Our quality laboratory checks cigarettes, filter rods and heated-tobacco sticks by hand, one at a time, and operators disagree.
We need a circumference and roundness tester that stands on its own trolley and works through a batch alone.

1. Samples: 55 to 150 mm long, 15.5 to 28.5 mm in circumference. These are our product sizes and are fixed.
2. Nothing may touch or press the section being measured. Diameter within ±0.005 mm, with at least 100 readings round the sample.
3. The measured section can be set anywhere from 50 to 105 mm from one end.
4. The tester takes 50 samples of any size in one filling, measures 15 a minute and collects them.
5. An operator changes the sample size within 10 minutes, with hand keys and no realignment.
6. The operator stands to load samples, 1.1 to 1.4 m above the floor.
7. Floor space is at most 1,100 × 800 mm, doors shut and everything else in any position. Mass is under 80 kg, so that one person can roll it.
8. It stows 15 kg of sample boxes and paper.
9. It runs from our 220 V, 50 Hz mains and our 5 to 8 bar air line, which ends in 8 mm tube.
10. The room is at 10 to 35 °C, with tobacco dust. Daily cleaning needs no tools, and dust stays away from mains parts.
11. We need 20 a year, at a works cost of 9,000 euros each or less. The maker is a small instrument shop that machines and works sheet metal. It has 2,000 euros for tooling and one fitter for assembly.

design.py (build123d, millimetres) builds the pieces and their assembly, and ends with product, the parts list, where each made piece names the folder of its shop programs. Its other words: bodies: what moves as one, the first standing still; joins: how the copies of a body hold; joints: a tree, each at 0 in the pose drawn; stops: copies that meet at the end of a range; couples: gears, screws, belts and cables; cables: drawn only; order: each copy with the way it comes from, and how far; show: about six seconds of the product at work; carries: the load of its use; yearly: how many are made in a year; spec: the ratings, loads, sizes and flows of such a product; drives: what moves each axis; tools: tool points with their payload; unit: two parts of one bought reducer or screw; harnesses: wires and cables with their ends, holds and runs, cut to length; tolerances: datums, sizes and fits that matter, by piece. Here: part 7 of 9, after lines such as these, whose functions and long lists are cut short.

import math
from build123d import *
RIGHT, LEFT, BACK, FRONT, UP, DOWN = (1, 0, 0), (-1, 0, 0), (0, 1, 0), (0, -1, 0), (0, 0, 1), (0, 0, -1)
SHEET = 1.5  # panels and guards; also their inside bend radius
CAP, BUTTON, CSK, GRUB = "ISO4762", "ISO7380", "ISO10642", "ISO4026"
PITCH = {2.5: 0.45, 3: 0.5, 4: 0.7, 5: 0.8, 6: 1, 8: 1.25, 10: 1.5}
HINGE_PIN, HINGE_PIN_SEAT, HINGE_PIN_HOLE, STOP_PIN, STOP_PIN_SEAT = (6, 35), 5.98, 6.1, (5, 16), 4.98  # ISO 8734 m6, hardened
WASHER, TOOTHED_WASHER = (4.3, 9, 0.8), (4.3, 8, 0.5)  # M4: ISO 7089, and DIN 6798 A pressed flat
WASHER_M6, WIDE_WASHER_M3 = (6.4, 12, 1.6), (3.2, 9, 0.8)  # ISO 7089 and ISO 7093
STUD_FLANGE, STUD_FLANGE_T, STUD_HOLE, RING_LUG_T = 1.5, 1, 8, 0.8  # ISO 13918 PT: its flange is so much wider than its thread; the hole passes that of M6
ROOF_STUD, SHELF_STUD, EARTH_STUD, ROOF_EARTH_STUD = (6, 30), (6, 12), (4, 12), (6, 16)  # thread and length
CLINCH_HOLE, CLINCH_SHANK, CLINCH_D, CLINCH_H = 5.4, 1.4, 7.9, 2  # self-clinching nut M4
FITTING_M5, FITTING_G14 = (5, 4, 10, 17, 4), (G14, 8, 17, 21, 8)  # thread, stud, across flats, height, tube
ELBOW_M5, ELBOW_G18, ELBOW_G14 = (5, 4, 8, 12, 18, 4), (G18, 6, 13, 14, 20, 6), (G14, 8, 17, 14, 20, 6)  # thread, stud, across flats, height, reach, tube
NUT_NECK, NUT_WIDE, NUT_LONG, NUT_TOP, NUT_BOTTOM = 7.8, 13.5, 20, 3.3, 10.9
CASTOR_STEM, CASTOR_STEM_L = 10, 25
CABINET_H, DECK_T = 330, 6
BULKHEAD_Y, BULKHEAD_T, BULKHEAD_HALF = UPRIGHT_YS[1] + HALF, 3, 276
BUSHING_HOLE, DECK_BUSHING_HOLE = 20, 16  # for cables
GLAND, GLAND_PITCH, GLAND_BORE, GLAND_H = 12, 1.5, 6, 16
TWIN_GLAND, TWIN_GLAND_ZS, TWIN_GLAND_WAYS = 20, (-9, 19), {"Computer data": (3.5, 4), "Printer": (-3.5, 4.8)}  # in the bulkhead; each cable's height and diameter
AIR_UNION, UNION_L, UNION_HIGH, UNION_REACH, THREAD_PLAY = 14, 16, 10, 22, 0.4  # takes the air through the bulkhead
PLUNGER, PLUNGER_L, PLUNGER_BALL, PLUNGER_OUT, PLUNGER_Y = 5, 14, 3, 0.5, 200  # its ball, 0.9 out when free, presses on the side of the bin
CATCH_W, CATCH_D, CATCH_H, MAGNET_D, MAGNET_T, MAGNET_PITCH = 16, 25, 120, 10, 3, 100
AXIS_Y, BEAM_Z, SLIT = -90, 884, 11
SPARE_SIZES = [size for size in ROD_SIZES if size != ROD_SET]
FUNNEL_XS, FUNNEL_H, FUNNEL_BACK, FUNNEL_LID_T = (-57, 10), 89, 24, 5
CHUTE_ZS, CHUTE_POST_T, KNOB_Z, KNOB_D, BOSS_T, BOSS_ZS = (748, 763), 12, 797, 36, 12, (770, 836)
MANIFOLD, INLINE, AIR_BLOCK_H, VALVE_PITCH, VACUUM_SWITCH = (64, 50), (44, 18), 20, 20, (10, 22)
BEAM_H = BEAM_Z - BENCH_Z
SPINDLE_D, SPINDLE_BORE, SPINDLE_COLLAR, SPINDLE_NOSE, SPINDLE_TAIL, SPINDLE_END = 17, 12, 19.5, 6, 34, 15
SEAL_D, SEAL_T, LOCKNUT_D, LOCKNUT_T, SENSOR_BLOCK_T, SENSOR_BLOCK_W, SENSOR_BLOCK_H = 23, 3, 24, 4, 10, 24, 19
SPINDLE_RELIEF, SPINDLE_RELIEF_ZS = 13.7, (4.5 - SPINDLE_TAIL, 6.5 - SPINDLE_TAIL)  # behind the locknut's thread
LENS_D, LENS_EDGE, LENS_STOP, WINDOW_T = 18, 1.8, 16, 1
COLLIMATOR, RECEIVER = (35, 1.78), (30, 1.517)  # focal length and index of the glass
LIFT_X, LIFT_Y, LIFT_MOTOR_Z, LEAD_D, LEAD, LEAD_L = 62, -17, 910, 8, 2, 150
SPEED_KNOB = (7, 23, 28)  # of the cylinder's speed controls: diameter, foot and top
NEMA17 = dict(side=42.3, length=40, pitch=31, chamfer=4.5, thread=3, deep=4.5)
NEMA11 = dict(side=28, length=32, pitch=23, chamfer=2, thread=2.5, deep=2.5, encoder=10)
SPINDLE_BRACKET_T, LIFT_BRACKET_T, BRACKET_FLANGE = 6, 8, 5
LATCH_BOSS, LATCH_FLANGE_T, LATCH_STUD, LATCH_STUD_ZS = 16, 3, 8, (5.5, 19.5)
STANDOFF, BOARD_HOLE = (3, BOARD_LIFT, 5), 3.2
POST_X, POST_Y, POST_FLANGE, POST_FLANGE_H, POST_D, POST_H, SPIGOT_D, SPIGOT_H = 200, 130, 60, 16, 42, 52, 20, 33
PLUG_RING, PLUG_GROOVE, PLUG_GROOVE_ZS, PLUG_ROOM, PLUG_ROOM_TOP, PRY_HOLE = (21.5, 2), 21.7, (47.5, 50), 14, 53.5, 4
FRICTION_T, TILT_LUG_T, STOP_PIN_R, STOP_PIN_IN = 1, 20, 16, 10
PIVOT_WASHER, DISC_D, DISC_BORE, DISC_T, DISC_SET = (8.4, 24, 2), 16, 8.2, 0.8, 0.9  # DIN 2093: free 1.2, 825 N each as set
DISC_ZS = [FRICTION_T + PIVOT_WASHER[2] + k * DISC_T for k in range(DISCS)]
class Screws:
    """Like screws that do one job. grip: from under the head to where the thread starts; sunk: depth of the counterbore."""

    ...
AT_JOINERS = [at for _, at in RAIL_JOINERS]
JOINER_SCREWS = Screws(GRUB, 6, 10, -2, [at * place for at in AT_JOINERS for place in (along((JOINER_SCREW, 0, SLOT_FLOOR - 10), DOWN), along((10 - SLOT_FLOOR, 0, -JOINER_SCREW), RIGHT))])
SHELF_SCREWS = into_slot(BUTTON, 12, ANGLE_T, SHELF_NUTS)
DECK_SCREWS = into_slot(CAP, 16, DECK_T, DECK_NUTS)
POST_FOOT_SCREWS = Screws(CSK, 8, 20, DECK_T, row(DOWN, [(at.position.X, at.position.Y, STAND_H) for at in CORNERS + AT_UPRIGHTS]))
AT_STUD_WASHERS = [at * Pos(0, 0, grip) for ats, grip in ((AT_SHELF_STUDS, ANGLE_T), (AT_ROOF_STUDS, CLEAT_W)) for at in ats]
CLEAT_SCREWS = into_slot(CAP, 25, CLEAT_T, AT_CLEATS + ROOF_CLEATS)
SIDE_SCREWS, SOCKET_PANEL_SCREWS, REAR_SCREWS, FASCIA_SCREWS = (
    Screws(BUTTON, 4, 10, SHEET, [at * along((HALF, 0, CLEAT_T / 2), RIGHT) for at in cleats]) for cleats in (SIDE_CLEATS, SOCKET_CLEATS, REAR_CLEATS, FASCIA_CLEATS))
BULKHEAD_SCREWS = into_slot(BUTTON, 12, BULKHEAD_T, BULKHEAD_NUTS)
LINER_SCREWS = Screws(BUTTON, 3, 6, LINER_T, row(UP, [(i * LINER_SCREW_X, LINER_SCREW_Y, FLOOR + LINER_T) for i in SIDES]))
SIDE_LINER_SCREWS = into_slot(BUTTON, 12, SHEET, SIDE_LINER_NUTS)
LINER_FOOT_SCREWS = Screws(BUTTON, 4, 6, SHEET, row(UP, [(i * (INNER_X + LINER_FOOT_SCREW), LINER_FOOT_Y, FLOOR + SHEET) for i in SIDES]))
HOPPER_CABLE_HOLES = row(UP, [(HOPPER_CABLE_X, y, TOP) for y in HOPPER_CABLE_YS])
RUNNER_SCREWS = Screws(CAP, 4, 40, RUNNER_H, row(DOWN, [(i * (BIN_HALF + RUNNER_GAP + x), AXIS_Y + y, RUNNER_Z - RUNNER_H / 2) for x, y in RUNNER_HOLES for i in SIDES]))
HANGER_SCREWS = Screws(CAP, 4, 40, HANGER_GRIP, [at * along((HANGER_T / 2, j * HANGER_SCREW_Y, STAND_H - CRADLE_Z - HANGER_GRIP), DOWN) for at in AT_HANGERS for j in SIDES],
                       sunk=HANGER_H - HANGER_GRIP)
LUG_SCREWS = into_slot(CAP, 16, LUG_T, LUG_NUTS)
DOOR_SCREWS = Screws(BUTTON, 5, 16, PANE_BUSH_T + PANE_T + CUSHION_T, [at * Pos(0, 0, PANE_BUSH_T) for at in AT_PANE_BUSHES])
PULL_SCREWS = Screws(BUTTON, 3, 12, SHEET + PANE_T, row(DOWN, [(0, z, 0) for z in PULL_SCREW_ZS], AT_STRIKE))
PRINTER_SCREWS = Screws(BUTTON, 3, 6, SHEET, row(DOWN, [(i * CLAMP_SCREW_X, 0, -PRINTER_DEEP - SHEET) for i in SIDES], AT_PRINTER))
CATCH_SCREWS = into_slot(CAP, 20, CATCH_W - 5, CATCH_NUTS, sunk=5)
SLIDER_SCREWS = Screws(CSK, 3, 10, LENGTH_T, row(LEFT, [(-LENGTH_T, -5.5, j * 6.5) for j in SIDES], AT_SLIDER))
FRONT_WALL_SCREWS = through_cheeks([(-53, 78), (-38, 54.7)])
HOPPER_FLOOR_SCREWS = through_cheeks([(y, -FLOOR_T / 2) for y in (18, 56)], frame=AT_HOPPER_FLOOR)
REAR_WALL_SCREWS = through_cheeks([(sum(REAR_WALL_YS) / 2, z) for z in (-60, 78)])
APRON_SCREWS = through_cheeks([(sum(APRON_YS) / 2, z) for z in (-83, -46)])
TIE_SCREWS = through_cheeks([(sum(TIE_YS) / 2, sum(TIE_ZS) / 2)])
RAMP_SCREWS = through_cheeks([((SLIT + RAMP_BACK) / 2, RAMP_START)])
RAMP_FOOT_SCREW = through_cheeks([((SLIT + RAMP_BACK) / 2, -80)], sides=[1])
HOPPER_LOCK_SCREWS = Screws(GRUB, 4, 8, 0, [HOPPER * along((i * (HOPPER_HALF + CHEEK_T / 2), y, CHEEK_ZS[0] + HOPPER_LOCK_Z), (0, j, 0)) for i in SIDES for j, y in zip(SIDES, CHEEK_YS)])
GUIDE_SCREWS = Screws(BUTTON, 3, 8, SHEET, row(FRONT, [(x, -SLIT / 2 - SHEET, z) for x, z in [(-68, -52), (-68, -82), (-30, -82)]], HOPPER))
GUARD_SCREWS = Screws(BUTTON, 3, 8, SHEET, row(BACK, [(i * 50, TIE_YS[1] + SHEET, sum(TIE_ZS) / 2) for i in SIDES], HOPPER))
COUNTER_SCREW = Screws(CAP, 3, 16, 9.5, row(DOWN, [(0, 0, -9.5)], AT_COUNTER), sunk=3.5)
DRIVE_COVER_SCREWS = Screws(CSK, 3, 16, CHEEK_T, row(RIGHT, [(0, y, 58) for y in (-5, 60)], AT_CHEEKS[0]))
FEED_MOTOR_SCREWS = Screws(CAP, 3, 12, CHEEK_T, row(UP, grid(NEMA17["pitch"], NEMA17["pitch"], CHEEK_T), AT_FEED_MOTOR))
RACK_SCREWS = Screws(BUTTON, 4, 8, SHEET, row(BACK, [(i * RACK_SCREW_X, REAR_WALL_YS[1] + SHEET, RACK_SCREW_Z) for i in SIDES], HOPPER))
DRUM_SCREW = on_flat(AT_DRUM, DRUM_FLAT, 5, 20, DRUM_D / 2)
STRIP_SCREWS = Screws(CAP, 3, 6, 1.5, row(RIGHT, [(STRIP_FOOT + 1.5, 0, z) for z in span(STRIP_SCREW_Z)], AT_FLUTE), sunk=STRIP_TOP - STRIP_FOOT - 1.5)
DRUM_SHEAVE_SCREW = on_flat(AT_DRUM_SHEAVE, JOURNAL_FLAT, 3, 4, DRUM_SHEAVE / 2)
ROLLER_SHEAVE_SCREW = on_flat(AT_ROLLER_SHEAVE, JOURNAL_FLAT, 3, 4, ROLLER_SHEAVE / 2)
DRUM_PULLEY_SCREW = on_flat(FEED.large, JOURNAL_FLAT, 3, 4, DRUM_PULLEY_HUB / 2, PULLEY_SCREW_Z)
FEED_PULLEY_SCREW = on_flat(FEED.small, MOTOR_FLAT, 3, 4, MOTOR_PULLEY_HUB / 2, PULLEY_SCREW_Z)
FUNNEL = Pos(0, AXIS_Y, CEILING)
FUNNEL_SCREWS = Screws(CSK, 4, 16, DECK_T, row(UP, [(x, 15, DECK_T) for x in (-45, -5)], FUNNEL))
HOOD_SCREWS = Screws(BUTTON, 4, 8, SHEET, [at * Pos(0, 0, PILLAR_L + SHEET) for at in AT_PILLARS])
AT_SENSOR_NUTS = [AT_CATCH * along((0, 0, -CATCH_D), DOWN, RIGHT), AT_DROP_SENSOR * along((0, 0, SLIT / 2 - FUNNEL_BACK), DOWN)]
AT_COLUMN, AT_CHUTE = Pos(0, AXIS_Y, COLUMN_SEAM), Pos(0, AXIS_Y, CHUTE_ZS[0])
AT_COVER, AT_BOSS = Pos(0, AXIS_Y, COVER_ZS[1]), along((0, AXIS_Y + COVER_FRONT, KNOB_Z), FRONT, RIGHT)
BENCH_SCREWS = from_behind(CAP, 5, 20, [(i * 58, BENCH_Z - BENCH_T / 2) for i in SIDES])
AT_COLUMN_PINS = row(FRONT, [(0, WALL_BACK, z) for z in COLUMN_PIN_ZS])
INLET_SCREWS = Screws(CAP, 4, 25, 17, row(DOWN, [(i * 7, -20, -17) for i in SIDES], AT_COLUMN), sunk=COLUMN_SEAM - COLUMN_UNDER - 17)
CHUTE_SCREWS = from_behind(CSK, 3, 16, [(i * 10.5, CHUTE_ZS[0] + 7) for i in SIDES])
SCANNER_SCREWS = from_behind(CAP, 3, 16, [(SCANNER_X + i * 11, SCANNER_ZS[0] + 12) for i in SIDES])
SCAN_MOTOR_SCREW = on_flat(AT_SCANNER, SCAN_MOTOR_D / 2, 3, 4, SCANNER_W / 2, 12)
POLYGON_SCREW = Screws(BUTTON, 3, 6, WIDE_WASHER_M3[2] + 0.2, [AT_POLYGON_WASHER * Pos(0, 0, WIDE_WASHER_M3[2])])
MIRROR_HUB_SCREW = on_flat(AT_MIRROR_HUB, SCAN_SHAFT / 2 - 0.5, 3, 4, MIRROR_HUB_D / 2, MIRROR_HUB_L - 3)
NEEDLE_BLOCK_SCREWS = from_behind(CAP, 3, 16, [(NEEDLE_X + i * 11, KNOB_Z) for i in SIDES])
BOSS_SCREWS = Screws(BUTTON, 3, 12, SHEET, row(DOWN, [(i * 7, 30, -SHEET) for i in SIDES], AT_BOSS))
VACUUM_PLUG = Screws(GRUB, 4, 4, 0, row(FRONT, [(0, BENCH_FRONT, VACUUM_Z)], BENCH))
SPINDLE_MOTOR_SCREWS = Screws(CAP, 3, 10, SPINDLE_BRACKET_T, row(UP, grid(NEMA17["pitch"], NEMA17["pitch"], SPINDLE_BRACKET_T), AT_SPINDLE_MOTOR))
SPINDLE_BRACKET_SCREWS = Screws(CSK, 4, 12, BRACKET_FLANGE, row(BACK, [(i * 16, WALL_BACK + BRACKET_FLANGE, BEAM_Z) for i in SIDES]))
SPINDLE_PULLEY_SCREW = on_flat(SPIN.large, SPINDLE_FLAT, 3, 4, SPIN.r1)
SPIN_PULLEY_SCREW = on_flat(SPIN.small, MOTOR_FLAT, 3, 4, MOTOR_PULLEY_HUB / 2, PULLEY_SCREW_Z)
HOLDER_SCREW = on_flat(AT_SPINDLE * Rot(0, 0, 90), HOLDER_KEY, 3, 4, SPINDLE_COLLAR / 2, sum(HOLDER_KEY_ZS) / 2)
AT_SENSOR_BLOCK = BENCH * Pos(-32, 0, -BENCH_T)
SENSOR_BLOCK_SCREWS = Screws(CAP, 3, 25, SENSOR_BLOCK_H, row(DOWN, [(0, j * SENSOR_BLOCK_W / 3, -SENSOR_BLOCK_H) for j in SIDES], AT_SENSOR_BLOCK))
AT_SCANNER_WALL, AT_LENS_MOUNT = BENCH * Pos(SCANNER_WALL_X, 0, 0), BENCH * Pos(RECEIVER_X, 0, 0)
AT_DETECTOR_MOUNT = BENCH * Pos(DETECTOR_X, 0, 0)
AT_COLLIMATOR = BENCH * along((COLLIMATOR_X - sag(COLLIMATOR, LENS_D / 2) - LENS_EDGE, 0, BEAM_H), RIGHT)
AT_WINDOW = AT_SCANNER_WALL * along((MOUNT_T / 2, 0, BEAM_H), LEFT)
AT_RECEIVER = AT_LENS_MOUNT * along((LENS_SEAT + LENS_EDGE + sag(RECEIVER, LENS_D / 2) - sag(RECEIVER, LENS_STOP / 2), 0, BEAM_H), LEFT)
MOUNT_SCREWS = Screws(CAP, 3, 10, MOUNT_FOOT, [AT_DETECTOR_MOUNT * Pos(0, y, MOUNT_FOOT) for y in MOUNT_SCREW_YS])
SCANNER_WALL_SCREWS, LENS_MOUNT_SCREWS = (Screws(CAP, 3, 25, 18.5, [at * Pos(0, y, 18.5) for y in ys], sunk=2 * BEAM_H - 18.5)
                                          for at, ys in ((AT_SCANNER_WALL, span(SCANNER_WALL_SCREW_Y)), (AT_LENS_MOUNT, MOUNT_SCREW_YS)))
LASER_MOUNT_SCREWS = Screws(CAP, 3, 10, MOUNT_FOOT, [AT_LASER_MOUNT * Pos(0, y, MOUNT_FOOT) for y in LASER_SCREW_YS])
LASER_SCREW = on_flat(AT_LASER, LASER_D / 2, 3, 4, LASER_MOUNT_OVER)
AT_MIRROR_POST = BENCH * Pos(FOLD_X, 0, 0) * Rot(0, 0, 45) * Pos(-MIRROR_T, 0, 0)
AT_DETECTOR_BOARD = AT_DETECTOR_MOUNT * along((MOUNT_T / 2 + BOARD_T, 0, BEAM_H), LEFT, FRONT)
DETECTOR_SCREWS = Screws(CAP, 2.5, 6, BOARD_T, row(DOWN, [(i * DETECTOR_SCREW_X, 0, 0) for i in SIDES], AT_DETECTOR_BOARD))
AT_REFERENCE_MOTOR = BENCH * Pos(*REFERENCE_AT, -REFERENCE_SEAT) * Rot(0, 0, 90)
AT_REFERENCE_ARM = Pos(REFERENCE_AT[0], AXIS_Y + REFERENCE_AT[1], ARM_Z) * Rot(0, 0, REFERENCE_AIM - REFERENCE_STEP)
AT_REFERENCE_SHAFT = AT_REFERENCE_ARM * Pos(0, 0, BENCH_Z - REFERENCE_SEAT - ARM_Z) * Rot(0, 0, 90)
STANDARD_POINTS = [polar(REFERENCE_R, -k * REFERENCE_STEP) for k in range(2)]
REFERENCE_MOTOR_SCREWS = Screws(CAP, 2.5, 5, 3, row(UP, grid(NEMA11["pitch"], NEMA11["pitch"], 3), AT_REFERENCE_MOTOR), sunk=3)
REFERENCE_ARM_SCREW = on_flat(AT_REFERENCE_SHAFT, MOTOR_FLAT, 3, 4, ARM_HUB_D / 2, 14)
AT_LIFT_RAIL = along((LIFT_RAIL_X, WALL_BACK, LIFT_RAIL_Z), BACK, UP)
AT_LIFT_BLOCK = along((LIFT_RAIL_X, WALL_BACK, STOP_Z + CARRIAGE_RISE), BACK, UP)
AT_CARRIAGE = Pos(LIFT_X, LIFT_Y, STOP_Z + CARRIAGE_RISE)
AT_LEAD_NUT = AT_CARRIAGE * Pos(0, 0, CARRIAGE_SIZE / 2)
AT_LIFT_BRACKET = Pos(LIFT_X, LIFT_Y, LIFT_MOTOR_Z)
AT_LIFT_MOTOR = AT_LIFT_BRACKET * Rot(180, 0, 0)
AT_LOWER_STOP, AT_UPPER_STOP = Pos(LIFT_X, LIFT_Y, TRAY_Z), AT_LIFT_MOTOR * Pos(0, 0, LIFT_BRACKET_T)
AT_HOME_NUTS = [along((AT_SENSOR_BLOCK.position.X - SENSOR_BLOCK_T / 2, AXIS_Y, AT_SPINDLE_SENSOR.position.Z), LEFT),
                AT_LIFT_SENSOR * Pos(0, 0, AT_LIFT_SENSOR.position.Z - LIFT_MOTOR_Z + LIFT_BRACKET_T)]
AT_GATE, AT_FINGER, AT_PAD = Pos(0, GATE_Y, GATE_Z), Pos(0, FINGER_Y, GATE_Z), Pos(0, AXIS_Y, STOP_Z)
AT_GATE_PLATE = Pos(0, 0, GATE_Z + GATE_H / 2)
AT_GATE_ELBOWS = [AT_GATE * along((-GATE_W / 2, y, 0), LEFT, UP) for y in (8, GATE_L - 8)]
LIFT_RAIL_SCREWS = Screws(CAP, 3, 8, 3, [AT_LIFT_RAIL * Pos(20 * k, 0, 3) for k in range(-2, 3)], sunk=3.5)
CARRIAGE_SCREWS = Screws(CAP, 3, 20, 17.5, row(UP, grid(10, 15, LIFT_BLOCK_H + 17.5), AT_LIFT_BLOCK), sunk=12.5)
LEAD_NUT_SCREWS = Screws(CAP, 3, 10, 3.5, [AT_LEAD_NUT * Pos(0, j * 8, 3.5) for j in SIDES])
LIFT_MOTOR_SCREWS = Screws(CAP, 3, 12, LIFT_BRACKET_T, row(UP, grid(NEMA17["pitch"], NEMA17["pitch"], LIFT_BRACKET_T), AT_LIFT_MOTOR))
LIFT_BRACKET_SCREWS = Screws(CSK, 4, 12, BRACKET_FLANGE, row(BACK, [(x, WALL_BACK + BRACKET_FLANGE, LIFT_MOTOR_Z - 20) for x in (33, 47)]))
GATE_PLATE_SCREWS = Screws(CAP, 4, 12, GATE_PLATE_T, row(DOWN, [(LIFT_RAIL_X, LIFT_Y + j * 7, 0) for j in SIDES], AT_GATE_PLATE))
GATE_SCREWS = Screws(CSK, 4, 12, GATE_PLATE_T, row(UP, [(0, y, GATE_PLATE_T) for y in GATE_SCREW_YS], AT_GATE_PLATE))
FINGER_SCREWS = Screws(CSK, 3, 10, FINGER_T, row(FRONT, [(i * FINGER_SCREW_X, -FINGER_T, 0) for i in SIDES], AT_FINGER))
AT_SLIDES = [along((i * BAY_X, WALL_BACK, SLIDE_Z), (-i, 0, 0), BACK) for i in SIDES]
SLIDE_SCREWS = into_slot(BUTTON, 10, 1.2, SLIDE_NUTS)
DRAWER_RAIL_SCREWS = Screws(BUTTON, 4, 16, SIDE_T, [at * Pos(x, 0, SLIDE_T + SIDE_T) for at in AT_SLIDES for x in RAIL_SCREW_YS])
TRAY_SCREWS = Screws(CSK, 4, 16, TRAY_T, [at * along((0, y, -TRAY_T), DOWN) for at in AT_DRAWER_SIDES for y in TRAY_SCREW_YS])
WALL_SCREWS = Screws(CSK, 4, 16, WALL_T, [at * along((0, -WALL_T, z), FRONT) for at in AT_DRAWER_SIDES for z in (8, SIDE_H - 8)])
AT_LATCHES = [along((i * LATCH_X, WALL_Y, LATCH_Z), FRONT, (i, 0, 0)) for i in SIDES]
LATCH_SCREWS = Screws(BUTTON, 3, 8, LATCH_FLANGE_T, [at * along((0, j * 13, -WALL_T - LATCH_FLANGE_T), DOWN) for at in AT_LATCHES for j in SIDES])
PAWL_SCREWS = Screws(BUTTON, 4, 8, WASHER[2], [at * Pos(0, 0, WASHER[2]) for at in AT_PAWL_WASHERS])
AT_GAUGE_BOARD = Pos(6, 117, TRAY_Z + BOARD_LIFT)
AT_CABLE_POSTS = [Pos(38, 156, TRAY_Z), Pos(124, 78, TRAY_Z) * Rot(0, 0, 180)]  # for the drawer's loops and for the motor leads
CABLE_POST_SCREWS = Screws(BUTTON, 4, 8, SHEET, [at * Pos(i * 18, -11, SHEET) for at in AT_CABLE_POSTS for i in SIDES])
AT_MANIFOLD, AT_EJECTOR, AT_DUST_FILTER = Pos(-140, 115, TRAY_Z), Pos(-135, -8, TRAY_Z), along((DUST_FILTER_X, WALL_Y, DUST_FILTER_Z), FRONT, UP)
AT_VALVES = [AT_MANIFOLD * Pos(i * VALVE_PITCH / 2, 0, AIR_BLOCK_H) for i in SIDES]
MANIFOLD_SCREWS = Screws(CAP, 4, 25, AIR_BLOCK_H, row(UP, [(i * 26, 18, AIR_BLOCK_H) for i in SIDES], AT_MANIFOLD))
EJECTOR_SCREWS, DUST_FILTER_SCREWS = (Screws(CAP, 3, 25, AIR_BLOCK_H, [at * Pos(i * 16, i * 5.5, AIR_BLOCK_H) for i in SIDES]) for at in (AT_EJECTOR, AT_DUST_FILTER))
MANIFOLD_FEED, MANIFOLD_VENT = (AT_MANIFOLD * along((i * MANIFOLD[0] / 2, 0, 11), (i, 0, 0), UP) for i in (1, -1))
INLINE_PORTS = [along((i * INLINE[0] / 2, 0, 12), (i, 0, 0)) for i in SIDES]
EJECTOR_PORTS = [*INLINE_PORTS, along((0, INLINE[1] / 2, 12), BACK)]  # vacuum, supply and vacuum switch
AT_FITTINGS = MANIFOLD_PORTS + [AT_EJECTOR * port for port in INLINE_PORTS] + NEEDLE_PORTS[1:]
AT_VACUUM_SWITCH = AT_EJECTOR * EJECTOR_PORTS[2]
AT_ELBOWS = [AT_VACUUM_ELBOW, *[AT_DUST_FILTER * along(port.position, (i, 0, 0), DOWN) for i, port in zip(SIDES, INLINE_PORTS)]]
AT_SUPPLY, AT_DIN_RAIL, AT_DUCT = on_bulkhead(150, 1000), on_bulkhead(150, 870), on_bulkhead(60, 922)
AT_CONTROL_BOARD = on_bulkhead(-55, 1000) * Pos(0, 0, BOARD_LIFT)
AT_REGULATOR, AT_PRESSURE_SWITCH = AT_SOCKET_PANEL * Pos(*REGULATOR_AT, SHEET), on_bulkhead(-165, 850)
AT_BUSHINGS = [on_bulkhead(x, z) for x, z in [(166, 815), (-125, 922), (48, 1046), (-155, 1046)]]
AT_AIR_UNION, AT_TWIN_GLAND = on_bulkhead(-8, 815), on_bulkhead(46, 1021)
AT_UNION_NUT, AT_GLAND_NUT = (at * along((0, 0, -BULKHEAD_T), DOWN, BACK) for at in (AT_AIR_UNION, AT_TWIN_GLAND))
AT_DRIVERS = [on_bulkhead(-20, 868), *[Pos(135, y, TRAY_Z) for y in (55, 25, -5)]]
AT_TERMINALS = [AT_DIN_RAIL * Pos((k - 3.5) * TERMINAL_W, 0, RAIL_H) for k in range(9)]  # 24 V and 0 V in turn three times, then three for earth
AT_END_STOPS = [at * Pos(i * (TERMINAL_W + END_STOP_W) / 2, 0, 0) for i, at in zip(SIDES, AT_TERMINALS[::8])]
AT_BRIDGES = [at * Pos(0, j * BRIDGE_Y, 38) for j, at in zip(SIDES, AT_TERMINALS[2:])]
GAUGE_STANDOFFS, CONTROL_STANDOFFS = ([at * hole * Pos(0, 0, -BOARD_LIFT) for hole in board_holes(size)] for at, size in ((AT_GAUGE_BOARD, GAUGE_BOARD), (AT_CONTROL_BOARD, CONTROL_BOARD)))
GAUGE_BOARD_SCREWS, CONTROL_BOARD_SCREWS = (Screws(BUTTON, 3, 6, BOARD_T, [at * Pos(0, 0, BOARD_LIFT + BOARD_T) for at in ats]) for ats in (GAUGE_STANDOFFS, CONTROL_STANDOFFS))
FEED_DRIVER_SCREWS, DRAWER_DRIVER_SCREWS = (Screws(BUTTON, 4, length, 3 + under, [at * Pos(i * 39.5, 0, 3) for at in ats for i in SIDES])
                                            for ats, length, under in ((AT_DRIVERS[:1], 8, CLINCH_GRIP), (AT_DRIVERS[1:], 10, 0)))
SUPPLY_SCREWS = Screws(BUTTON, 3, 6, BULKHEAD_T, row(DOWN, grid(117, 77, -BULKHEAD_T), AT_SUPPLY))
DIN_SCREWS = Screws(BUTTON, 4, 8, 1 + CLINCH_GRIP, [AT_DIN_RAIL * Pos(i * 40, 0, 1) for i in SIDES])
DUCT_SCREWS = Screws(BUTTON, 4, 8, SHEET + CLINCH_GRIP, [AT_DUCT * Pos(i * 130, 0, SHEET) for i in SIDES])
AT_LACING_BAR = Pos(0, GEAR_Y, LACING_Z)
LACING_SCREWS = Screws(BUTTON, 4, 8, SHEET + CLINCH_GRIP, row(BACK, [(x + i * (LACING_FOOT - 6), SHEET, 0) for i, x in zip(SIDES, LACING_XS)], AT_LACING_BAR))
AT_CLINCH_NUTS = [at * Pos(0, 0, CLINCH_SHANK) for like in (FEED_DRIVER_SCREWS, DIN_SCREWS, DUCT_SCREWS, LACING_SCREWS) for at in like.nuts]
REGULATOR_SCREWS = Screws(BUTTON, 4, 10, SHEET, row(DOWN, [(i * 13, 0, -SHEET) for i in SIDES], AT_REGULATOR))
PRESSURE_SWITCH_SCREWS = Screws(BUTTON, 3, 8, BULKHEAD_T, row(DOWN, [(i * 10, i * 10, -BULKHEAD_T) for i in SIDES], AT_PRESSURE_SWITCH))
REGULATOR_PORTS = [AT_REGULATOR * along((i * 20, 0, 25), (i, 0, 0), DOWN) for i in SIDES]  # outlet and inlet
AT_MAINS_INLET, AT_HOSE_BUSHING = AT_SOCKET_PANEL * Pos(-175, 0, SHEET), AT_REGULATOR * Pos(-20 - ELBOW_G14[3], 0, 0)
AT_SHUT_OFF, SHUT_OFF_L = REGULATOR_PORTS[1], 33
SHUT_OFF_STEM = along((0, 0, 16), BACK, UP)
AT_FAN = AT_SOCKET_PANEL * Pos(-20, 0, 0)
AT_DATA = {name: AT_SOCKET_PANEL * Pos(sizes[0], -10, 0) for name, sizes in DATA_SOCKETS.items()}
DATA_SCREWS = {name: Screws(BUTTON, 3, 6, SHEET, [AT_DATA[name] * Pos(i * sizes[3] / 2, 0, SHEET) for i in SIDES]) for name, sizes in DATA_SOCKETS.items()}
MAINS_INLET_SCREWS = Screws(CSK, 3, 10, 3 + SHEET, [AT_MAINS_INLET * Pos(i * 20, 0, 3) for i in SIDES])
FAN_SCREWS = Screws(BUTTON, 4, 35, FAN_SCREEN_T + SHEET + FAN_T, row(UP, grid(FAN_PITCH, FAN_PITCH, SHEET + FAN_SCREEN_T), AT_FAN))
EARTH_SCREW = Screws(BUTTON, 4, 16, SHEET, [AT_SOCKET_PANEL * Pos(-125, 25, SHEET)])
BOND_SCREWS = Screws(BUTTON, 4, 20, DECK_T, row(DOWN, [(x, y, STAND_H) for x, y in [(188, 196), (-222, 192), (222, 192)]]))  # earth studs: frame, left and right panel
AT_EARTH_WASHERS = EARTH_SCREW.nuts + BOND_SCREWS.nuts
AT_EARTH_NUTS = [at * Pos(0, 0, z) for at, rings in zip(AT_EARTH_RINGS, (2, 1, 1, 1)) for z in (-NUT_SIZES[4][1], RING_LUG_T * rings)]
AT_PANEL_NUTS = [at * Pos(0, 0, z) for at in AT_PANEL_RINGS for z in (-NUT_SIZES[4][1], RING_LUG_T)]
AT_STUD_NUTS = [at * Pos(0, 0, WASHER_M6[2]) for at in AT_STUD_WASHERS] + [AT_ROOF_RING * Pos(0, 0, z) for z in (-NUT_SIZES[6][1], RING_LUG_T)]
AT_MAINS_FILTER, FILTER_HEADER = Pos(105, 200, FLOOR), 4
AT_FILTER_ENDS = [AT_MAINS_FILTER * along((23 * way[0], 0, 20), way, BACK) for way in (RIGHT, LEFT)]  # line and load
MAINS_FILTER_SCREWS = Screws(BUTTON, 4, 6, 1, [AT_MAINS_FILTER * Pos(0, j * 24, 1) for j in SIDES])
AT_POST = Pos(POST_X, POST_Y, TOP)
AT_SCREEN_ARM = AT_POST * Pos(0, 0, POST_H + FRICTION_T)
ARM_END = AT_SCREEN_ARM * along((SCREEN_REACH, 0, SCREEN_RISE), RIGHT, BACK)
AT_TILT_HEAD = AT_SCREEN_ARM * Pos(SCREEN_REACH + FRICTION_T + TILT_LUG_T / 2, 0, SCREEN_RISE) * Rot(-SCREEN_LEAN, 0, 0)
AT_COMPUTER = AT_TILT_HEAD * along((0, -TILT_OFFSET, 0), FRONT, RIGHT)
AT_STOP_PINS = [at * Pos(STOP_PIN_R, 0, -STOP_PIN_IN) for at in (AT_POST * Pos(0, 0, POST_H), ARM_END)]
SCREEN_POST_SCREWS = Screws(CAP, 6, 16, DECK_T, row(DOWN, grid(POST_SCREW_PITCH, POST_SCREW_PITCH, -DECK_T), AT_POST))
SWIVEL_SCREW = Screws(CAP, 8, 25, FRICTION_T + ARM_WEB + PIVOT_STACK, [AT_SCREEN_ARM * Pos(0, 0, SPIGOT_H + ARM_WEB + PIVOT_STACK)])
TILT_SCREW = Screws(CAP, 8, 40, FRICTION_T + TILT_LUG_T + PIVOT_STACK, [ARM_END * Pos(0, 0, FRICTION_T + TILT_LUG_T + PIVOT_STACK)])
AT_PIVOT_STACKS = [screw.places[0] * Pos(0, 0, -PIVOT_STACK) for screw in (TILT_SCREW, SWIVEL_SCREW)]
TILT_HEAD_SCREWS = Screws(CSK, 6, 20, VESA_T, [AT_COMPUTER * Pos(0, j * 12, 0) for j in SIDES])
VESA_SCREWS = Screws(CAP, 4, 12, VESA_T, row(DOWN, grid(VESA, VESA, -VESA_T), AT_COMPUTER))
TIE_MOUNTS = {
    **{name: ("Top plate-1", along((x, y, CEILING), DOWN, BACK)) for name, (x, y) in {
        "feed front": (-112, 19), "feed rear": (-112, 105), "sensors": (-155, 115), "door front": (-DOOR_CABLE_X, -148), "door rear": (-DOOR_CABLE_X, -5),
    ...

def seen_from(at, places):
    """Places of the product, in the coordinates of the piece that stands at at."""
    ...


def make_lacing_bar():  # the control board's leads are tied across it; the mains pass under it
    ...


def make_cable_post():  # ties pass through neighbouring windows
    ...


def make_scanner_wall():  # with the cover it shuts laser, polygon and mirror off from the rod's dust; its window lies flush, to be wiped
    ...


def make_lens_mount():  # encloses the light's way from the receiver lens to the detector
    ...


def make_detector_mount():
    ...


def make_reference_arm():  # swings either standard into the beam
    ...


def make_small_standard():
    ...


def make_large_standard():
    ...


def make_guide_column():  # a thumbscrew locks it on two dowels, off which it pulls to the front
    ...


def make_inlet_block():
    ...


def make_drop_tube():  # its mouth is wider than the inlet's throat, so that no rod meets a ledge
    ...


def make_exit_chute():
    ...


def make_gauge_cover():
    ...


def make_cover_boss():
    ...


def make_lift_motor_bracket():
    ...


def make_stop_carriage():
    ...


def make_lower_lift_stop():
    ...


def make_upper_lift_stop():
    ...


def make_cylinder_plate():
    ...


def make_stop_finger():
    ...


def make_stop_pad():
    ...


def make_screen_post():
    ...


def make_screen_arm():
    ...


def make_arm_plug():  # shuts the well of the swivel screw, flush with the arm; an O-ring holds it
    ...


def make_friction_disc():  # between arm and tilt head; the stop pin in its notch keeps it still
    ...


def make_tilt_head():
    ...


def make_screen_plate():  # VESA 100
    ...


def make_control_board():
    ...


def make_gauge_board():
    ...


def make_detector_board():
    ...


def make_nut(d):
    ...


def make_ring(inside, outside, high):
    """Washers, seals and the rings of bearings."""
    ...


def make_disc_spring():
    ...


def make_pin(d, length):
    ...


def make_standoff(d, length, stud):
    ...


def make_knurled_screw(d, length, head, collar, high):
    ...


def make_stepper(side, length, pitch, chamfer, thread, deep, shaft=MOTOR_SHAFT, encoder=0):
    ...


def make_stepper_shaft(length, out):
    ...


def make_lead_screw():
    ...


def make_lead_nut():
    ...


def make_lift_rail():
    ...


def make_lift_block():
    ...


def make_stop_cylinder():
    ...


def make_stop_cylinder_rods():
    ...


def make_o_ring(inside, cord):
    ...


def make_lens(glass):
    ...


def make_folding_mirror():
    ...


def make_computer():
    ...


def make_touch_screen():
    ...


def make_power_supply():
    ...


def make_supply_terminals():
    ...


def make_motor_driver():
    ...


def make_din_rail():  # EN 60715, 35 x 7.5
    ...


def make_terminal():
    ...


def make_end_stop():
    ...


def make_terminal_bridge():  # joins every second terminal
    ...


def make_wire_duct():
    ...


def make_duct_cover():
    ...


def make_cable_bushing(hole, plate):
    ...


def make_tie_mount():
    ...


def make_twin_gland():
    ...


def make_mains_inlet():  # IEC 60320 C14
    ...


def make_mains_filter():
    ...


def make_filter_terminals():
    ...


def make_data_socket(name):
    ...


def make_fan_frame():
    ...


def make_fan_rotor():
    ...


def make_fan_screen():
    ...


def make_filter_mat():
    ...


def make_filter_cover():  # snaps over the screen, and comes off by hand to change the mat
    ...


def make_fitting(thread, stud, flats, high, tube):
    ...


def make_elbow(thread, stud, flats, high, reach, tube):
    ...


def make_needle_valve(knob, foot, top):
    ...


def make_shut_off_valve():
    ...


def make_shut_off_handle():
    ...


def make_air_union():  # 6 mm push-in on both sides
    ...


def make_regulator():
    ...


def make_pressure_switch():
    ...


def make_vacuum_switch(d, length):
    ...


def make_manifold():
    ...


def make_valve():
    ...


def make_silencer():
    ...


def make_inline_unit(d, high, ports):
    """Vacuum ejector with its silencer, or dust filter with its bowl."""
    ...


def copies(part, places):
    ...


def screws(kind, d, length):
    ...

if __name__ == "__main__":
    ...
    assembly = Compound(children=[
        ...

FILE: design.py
        AT_MIRROR_POST * Pos(0, 0, BEAM_H) * make_folding_mirror(),  # Folding mirror-1
        AT_SCANNER_WALL * make_scanner_wall(),  # Scanner wall-1
        AT_WINDOW * make_pin(LENS_D, WINDOW_T),  # Scanner window-1
        AT_LENS_MOUNT * make_lens_mount(),  # Lens mount-1
        AT_COLLIMATOR * make_lens(COLLIMATOR),  # Collimator lens-1
        AT_RECEIVER * make_lens(RECEIVER),  # Receiver lens-1
        AT_DETECTOR_MOUNT * make_detector_mount(),  # Detector mount-1
        AT_DETECTOR_BOARD * make_detector_board(),  # Detector board-1
        AT_REFERENCE_MOTOR * make_stepper(**NEMA11),  # Reference motor-1
        AT_REFERENCE_SHAFT * make_stepper_shaft(NEMA11["length"], 20),  # Reference shaft-1
        AT_REFERENCE_ARM * make_reference_arm(),  # Reference arm-1
        AT_REFERENCE_ARM * Pos(*STANDARD_POINTS[0]) * make_small_standard(),  # Small standard-1
        AT_REFERENCE_ARM * Pos(*STANDARD_POINTS[1]) * make_large_standard(),  # Large standard-1
        AT_COLUMN * make_guide_column(),  # Guide column-1
        AT_COLUMN * make_inlet_block(),  # Inlet block-1
        AT_COLUMN * make_drop_tube(),  # Drop tube-1
        *copies(make_pin(*HINGE_PIN), AT_COLUMN_PINS),  # Column pin
        AT_CHUTE * make_exit_chute(),  # Exit chute-1
        AT_COVER * make_gauge_cover(),  # Gauge cover-1
        AT_BOSS * make_cover_boss(),  # Cover boss-1
        AT_BOSS * Pos(0, 0, BOSS_T) * make_knurled_screw(6, 25, KNOB_D, 16, 18),  # Cover knob-1
        AT_LIFT_RAIL * make_lift_rail(),  # Lift rail-1
        AT_LIFT_BLOCK * make_lift_block(),  # Lift block-1
        AT_LIFT_BRACKET * make_lift_motor_bracket(),  # Lift motor bracket-1
        AT_LIFT_MOTOR * make_stepper(**NEMA17, shaft=LEAD_D),  # Lift motor-1
        AT_LIFT_MOTOR * make_lead_screw(),  # Lead screw-1
        AT_LEAD_NUT * make_lead_nut(),  # Lead nut-1
        AT_CARRIAGE * make_stop_carriage(),  # Stop carriage-1
        AT_LOWER_STOP * make_lower_lift_stop(),  # Lower lift stop-1
        AT_UPPER_STOP * make_upper_lift_stop(),  # Upper lift stop-1
        AT_GATE_PLATE * make_cylinder_plate(),  # Cylinder plate-1
        AT_GATE * make_stop_cylinder(),  # Stop cylinder-1
        AT_FINGER * make_stop_cylinder_rods(),  # Stop cylinder rods-1
        AT_FINGER * make_stop_finger(),  # Stop finger-1
        AT_PAD * make_stop_pad(),  # Stop pad-1
        AT_GAUGE_BOARD * make_gauge_board(),  # Gauge board-1
        AT_CONTROL_BOARD * make_control_board(),  # Control board-1
        *copies(make_standoff(*STANDOFF), GAUGE_STANDOFFS + CONTROL_STANDOFFS),  # Board standoff
        *copies(make_cable_post(), AT_CABLE_POSTS),  # Cable post
        *copies(make_motor_driver(), AT_DRIVERS),  # Stepper driver
        AT_SUPPLY * make_power_supply(),  # Power supply-1
        AT_SUPPLY * make_supply_terminals(),  # Supply terminals-1
        AT_LACING_BAR * make_lacing_bar(),  # Lacing bar-1
        AT_DIN_RAIL * make_din_rail(),  # DIN rail-1
        *copies(make_tie_mount(), [at for _, at in TIE_MOUNTS.values()]),  # Tie mount
        *copies(make_terminal(), AT_TERMINALS[:6]),  # Terminal
        *copies(make_terminal(), AT_TERMINALS[6:]),  # Earth terminal
        *copies(make_end_stop(), AT_END_STOPS),  # End stop
        *copies(make_terminal_bridge(), AT_BRIDGES),  # Terminal bridge
        AT_DUCT * make_wire_duct(),  # Wire duct-1
        AT_DUCT * make_duct_cover(),  # Duct cover-1
        *copies(make_cable_bushing(BUSHING_HOLE, BULKHEAD_T), AT_BUSHINGS),  # Cable bushing
        *copies(make_cable_bushing(DECK_BUSHING_HOLE, DECK_T), HOPPER_CABLE_HOLES),  # Deck bushing
        AT_POST * make_cable_bushing(BUSHING_HOLE, DECK_T),  # Post bushing-1
        AT_MAINS_INLET * make_mains_inlet(),  # Mains inlet-1
        AT_MAINS_FILTER * make_mains_filter(),  # Mains filter-1
        *copies(make_filter_terminals(), AT_FILTER_ENDS),  # Filter terminals
        AT_DATA["USB"] * make_data_socket("USB"),  # USB socket-1
        AT_DATA["Network"] * make_data_socket("Network"),  # Network socket-1
        AT_DATA["Serial"] * make_data_socket("Serial"),  # Serial socket-1
        AT_FAN * make_fan_frame(),  # Fan frame-1
        AT_FAN * make_fan_rotor(),  # Fan rotor-1
        AT_FAN * make_fan_screen(),  # Dust screen-1
        AT_FAN * make_filter_mat(),  # Filter mat-1
        AT_FAN * make_filter_cover(),  # Filter cover-1
        AT_HOSE_BUSHING * make_cable_bushing(DECK_BUSHING_HOLE, SHEET),  # Hose bushing-1
        AT_AIR_UNION * make_air_union(),  # Air union-1
        AT_UNION_NUT * make_nut(AIR_UNION),  # Air union nut-1
        AT_TWIN_GLAND * make_twin_gland(),  # Twin gland-1
        AT_GLAND_NUT * make_nut(TWIN_GLAND),  # Gland nut-1
        AT_SHUT_OFF * make_shut_off_valve(),  # Shut-off valve-1
        AT_SHUT_OFF * SHUT_OFF_STEM * make_shut_off_handle(),  # Shut-off handle-1
        AT_SHUT_OFF * Pos(0, 0, SHUT_OFF_L) * make_fitting(*FITTING_G14),  # Supply fitting-1
        AT_REGULATOR * make_regulator(),  # Filter regulator-1
        AT_PRESSURE_SWITCH * make_pressure_switch(),  # Pressure switch-1
        AT_MANIFOLD * make_manifold(),  # Valve manifold-1
        *copies(make_valve(), AT_VALVES),  # Solenoid valve
        MANIFOLD_VENT * make_silencer(),  # Silencer-1
        AT_EJECTOR * make_inline_unit(12, 22, EJECTOR_PORTS),  # Vacuum ejector-1
        AT_VACUUM_SWITCH * make_vacuum_switch(*VACUUM_SWITCH),  # Vacuum switch-1
        AT_DUST_FILTER * make_inline_unit(17, 30, INLINE_PORTS),  # Dust filter-1
        *copies(make_fitting(*FITTING_M5), AT_FITTINGS),  # Fitting M5
        *copies(make_elbow(*ELBOW_M5), AT_ELBOWS),  # Elbow M5
        *copies(make_needle_valve(*SPEED_KNOB), AT_GATE_ELBOWS),  # Speed control
        MANIFOLD_FEED * make_elbow(*ELBOW_G18),  # Elbow G18-1
        REGULATOR_PORTS[0] * make_elbow(*ELBOW_G14),  # Elbow G14-1
        AT_POST * make_screen_post(),  # Screen post-1
        AT_SCREEN_ARM * make_screen_arm(),  # Screen arm-1
        AT_SCREEN_ARM * make_arm_plug(),  # Arm plug-1
        AT_SCREEN_ARM * Pos(0, 0, sum(PLUG_GROOVE_ZS) / 2) * make_o_ring(*PLUG_RING),  # Plug ring-1
        AT_TILT_HEAD * make_tilt_head(),  # Tilt head-1
        AT_COMPUTER * make_screen_plate(),  # Screen plate-1
        *copies(make_pin(*STOP_PIN), AT_STOP_PINS),  # Stop pin
        AT_POST * Pos(0, 0, POST_H) * make_ring(SPIGOT_D + 0.2, 26, FRICTION_T),  # Thrust washer-1
        ARM_END * make_friction_disc(),  # Friction disc-1
        *copies(make_ring(*PIVOT_WASHER[:2], FRICTION_T), AT_PIVOT_STACKS),  # Friction washer
        *copies(make_ring(*PIVOT_WASHER), [at * Pos(0, 0, FRICTION_T) for at in AT_PIVOT_STACKS]),  # Pivot washer
        *copies(make_disc_spring(), [at * Pos(0, 0, z) for at in AT_PIVOT_STACKS for z in DISC_ZS]),  # Disc spring
        AT_COMPUTER * make_computer(),  # Computer-1
        AT_COMPUTER * make_touch_screen(),  # Touch screen-1
        *copies(make_nut(3), MAINS_INLET_SCREWS.nuts),  # Nut M3
        *copies(make_nut(4), [*FAN_SCREWS.nuts, *AT_EARTH_NUTS, *AT_PANEL_NUTS]),  # Nut M4
        *copies(make_ring(*WASHER_M6), AT_STUD_WASHERS),  # Washer M6
        *copies(make_nut(6), AT_STUD_NUTS),  # Nut M6

        *copies(make_ring(*TOOTHED_WASHER), AT_EARTH_WASHERS),  # Serrated washer
        *copies(make_nut(5), AT_HOME_NUTS),  # Sensor nut M5
        *copies(make_nut(8), AT_SENSOR_NUTS),  # Sensor nut M8
        *screws(CAP, 2.5, 5),  # Cap screw M2.5x5
        *screws(CAP, 2.5, 6),  # Cap screw M2.5x6
        *screws(CAP, 3, 6),  # Cap screw M3x6
        *screws(CAP, 3, 8),  # Cap screw M3x8
        *screws(CAP, 3, 10),  # Cap screw M3x10
        *screws(CAP, 3, 12),  # Cap screw M3x12
        *screws(CAP, 3, 16),  # Cap screw M3x16
        *screws(CAP, 3, 20),  # Cap screw M3x20
        *screws(CAP, 3, 25),  # Cap screw M3x25
        *screws(CAP, 4, 12),  # Cap screw M4x12
        *screws(CAP, 4, 25),  # Cap screw M4x25
        *screws(CAP, 4, 40),  # Cap screw M4x40
        *screws(CAP, 5, 16),  # Cap screw M5x16
        *screws(CAP, 5, 20),  # Cap screw M5x20
        *screws(CAP, 5, 25),  # Cap screw M5x25
        *screws(CAP, 6, 16),  # Cap screw M6x16
        *screws(CAP, 8, 25),  # Cap screw M8x25
        *screws(CAP, 8, 40),  # Cap screw M8x40
        *screws(BUTTON, 3, 6),  # Button screw M3x6
        *screws(BUTTON, 3, 8),  # Button screw M3x8
        *screws(BUTTON, 3, 12),  # Button screw M3x12
        *screws(BUTTON, 4, 6),  # Button screw M4x6
        *screws(BUTTON, 4, 8),  # Button screw M4x8
        *screws(BUTTON, 4, 10),  # Button screw M4x10
        *screws(BUTTON, 4, 16),  # Button screw M4x16
        *screws(BUTTON, 4, 20),  # Button screw M4x20
        *screws(BUTTON, 4, 35),  # Button screw M4x35
        *screws(BUTTON, 5, 10),  # Button screw M5x10
        *screws(BUTTON, 5, 12),  # Button screw M5x12
        *screws(BUTTON, 5, 16),  # Button screw M5x16
        *screws(CSK, 3, 10),  # Countersunk screw M3x10
        *screws(CSK, 3, 16),  # Countersunk screw M3x16
        *screws(CSK, 4, 12),  # Countersunk screw M4x12
        *screws(CSK, 4, 16),  # Countersunk screw M4x16
        *screws(CSK, 6, 20),  # Countersunk screw M6x20
        *screws(CSK, 8, 20),  # Countersunk screw M8x20
        *screws(GRUB, 3, 4),  # Set screw M3x4
        *screws(GRUB, 4, 4),  # Set screw M4x4
        *screws(GRUB, 4, 8),  # Set screw M4x8
        *screws(GRUB, 5, 20),  # Set screw M5x20
        *screws(GRUB, 6, 10),  # Set screw M6x10
    ])


# Pieces
def many(name, count, first=1):
    return [f"{name}-{k}" for k in range(first, first + count)]


def made(material, finish, *names, **more):
    return {name: {"folder": name.lower().replace(" ", "_").replace(".", "_"), "material": material, "finish": finish, **more} for name in names}


def part(material, finish, grams, *threads):
    return {"material": material, "finish": finish, "grams": grams, **({"threads": sum(threads, [])} if threads else {})}


def bought(what, parts):
    return {name: {"bought": what, **facts} for name, facts in parts.items()}


def xyz(place):
    return [round(v, 4) for v in place.position]


def axis(place, way=UP):
    return [round(v, 6) + 0 for v in (place * Pos(way)).position - place.position]


def thread(male, d, zs, places=(Pos(),), pitch=None):
    return [{"male": male, "d": d, "pitch": pitch or PITCH[d], "from": xyz(place * Pos(0, 0, zs[0])), "to": xyz(place * Pos(0, 0, zs[1]))} for place in places]


def holes(at, like, deep, count=None):
    """The tapped holes of the bought unit at at, for those screws."""
    return thread(False, like.d, (-like.grip, -like.grip - deep), seen_from(at, like.places[:count]))


PLATE, SECTION, SHEET_ALU, STEEL, STAINLESS, FREE_STAINLESS = "aluminium 6061-T6", "aluminium 6063-T6", "aluminium 5052-H32", "steel DC01", "stainless steel 304", "stainless steel 303"
ANODISED, BARE, BRIGHT = "aluminium", "aluminium", "stainless steel"
LIGHT_GREY, GREY, DARK_GREY, BLUE, BLACK = "#d2d3d6 paint", "#a3a5a8 paint", "#46484c paint", "#3fa2d9 paint", "black paint"
CASTOR = "swivel castor 75 x 32, stem M10 x 25, with brake, 60 kg"
SPARE_STRIPS, SPARE_HOLDERS = ([f"{name} {size}" for size in SPARE_SIZES] for name in ("Flute strip", "Suction holder"))
PIECES = {
    **made(SECTION, ANODISED, "Leg", "Cross rail", "Side rail", "Left upright", "Right upright", "Rear upright"),
    **made(SECTION, BLUE, "Front corner post", folder="corner_post"),
    **made(SECTION, GREY, "Rear corner post", folder="corner_post"),
    **made(PLATE, LIGHT_GREY, "Base plate", "Top plate"),
    **made(SHEET_ALU, LIGHT_GREY, "Shelf", "Fascia", "Funnel hood", "Gauge cover"),
    **made(SHEET_ALU, BARE, "Bulkhead"),
    **made(SHEET_ALU, ANODISED, "Size rack"),
    **made(SHEET_ALU, DARK_GREY, "Side liner"),
    **made(STEEL, GREY, "Side panel", "Rear cover"),
    **made(STEEL, "zinc steel", "Socket panel", "Door strike", "Printer clamp", "Cable post", "Lacing bar", "Shelf angle"),
    **made("mild steel S235", "zinc steel", "Cradle crossbar"),
    **made("steel C45", "zinc steel", "Latch pawl"),
    **made(STAINLESS, BRIGHT, "Floor liner", "Bin", "Drum guard", "Curved guide"),
    **made(FREE_STAINLESS, BRIGHT, "Drum shaft", "Reject roller", "Suction holder", *SPARE_HOLDERS, "Lantern ring", "Mirror hub", "Drop tube", "Pane bush"),
    **made(FREE_STAINLESS, BRIGHT, "Spindle", threads=thread(True, SPINDLE_END, (-SPINDLE_TAIL, SPINDLE_RELIEF_ZS[0]), pitch=1)),
    **made("stainless steel 420", BRIGHT, "Small standard", "Large standard"),
    **made("acetal (POM)", "white plastic", "Bin runner", "Stop pad", "Lower lift stop", "Upper lift stop"),
    **made("acetal (POM)", "light grey plastic", "Arm plug"),
    **made("bakelite", "#4a3222 plastic", "Friction disc"),
    **made("acrylic", "clear #1238d8", "Door pane"),
    **made("rubber EPDM", "black rubber", "Pane cushion"),
    **made(PLATE, ANODISED, "Panel cleat", "Roof cleat", "Needle block", "Door pull", "Hinge leaf", "Hinge lug", "Left cheek", "Right cheek", "Hopper front", "Hopper floor", "Hopper apron",
           "Tie bar", "Turning ramp", "Feed drum", "Drum sheave", "Roller sheave", "Drive cover", "Funnel lid", "Drawer front", "Drawer plate", "Drawer side", "Scanner housing",
           "Guide column", "Inlet block", "Exit chute", "Cover boss", "Spindle motor bracket", "Stop carriage", "Cylinder plate", "Stop finger",
           "Screen post", "Screen arm", "Tilt head", "Screen plate", "Cradle hanger", "Flute strip", *SPARE_STRIPS),
    **made(PLATE, ANODISED, "Lift motor bracket", threads=thread(False, 5, (0, -LIFT_BRACKET_T), seen_from(AT_LIFT_BRACKET, AT_HOME_NUTS[1:]), 0.5)),
    **made(PLATE, ANODISED, "Sensor block", threads=thread(False, 5, (0, -SENSOR_BLOCK_T), seen_from(AT_SENSOR_BLOCK, AT_HOME_NUTS[:1]), 0.5)),
    **made(PLATE, ANODISED, "Catch bar", threads=thread(False, 8, (0, -CATCH_D), pitch=1)),
    **made(PLATE, BLACK, "Hopper back", "Length plate", "Length slider", "Gauge bench", "Scanner wall", "Lens mount", "Detector mount", "Laser mount", "Mirror post", "Reference arm"),
    **made(PLATE, ANODISED, "Funnel", threads=thread(False, 8, (0, SLIT / 2 - FUNNEL_BACK), seen_from(FUNNEL, AT_SENSOR_NUTS[1:]), 1)),
    **made("FR4", "green plastic", "Control board", "Gauge board", "Detector board"),
    **{name: {"bought": f"{like[0].kind} M{like[0].d}x{like[0].length}", "finish": "zinc steel"} for name, like in Screws.by_name.items()},
    **{name: {"bought": what} for name, what in {
        "Nut M3": "ISO4032 M3", "Nut M4": "ISO4032 M4", "Nut M6": "ISO4032 M6", "Sensor nut M5": "ISO4035 M5x0.5", "Sensor nut M8": "ISO4035 M8x1",
        "Washer M4": "ISO7089 M4", "Washer M6": "ISO7089 M6", "Hinge washer": "NYLON M6", "Magnet": "MAGNET 10x3",
        "Hopper pin": "ISO2338 4x24", "Bench dowel": "ISO2338 4x16",
        "Feed bearing inner ring": "BEARING 688", "Feed bearing outer ring": "BEARING 688",
        "Spindle bearing inner ring": "BEARING 6803", "Spindle bearing outer ring": "BEARING 6803"}.items()},
    "Roller ring": {"bought": "ORING 19x4", "material": "silicone rubber", "finish": "white rubber"},
    "Plug ring": {"bought": "ORING 21.5x2", "finish": "black rubber"},
    **bought("hardened dowel pin 6 m6 x 35, ISO 8734", {name: part("bearing steel 100Cr6", "steel", 7.7) for name in ("Hinge pin", "Cradle pin", "Column pin")}),
    **bought("pot magnet 16 x 20 with stud M4, 40 N", {"Pot magnet": part("steel", "zinc steel", 30, thread(True, 4, (0, -DECK_T)))}),
    **bought("hardened dowel pin 5 m6 x 16, ISO 8734", {"Stop pin": part("bearing steel 100Cr6", "steel", 2.4)}),
    **bought("self-clinching nut M4 for sheet from 1.4", {"Clinch nut": part("steel", "zinc steel", 0.7, thread(False, 4, (-CLINCH_SHANK, CLINCH_H)))}),
    **bought("spring plunger M5 x 14 with ball and locking patch, 8 to 14 N", {"Ball plunger": part(FREE_STAINLESS, BRIGHT, 1.3, thread(True, PLUNGER, (-PLUNGER_OUT, -PLUNGER_OUT - PLUNGER_L)))}),
    **bought("fibre washer 20 x 26 x 1", {"Thrust washer": part("vulcanised fibre", "grey plastic", 0.3)}),
    **bought("fibre friction washer 8.4 x 24 x 1", {"Friction washer": part("vulcanised fibre", "grey plastic", 0.5)}),
    **bought("large washer M8, ISO 7093", {"Pivot washer": part("steel", "zinc steel", 6.2)}),
    **bought("large washer M3, ISO 7093", {"Polygon washer": part("steel", "zinc steel", 0.35)}),
    **{name: {"bought": f"weld stud M{d} x {length}, ISO 13918 PT", **part(metal, finish, grams, thread(True, d, (STUD_FLANGE_T, length)))} for name, (d, length), metal, finish, grams in (
        ("Roof stud", ROOF_STUD, SHEET_ALU, BARE, 1.9), ("Shelf stud", SHELF_STUD, SHEET_ALU, BARE, 0.8),
        ("Earth stud", EARTH_STUD, "steel", "copper", 0.8), ("Roof earth stud", ROOF_EARTH_STUD, SHEET_ALU, BARE, 1))},
    **bought("disc spring DIN 2093, 16 x 8.2 x 0.8, 825 N", {"Disc spring": part("spring steel 51CrV4", "blackened steel", 0.93)}),
    **bought("slot nut I8 M5", {"Slot nut": part("steel", "zinc steel", 11, thread(False, 5, (-NUT_TOP, -NUT_BOTTOM)))}),
    **bought("inner corner connector for slot I8", {"Slot connector": part("steel", "zinc steel", 38, thread(False, 6, (-2.75, 2), seen_from(AT_JOINERS[0], JOINER_SCREWS.places[:2])))}),
    **bought(CASTOR, {
        "Castor stem": part("steel", "zinc steel", 70, thread(True, CASTOR_STEM, (0, CASTOR_STEM_L))),
        "Castor fork": part("nylon", "#c4c6c8 plastic", 130), "Castor pedal": part("nylon", "#22282e plastic", 10),
        "Castor wheel": part("nylon", "#8a939c plastic", 80), "Castor tyre": part("polyurethane", "black rubber", 50)}),
    **bought("recessed snap-in handle 130 x 46", {"Side handle": part("ABS", "black plastic", 20)}),
    **bought("cable gland M12 x 1.5, short thread, with blanking plug", {
        "Cable gland": part("brass", "chrome", 12, thread(True, GLAND, (0, -DECK_T), pitch=GLAND_PITCH)), "Gland plug": part("nylon", "black plastic", 0.5)}),
    **bought("ball bearing slide 27 x 200, opens 150, 20 kg", {
        "Slide outer": part("steel", "zinc steel", 90), "Slide inner": part("steel", "zinc steel", 80, holes(AT_SLIDES[0], DRAWER_RAIL_SCREWS, 6.2, 2))}),
    **bought("flanged quarter-turn latch with detents, stem M8", {
        "Latch housing": part("zinc", "chrome", 24),
        "Latch stem": part("steel", "chrome", 18, holes(AT_LATCHES[0], PAWL_SCREWS, 9, 1), thread(True, LATCH_STUD, LATCH_STUD_ZS))}),
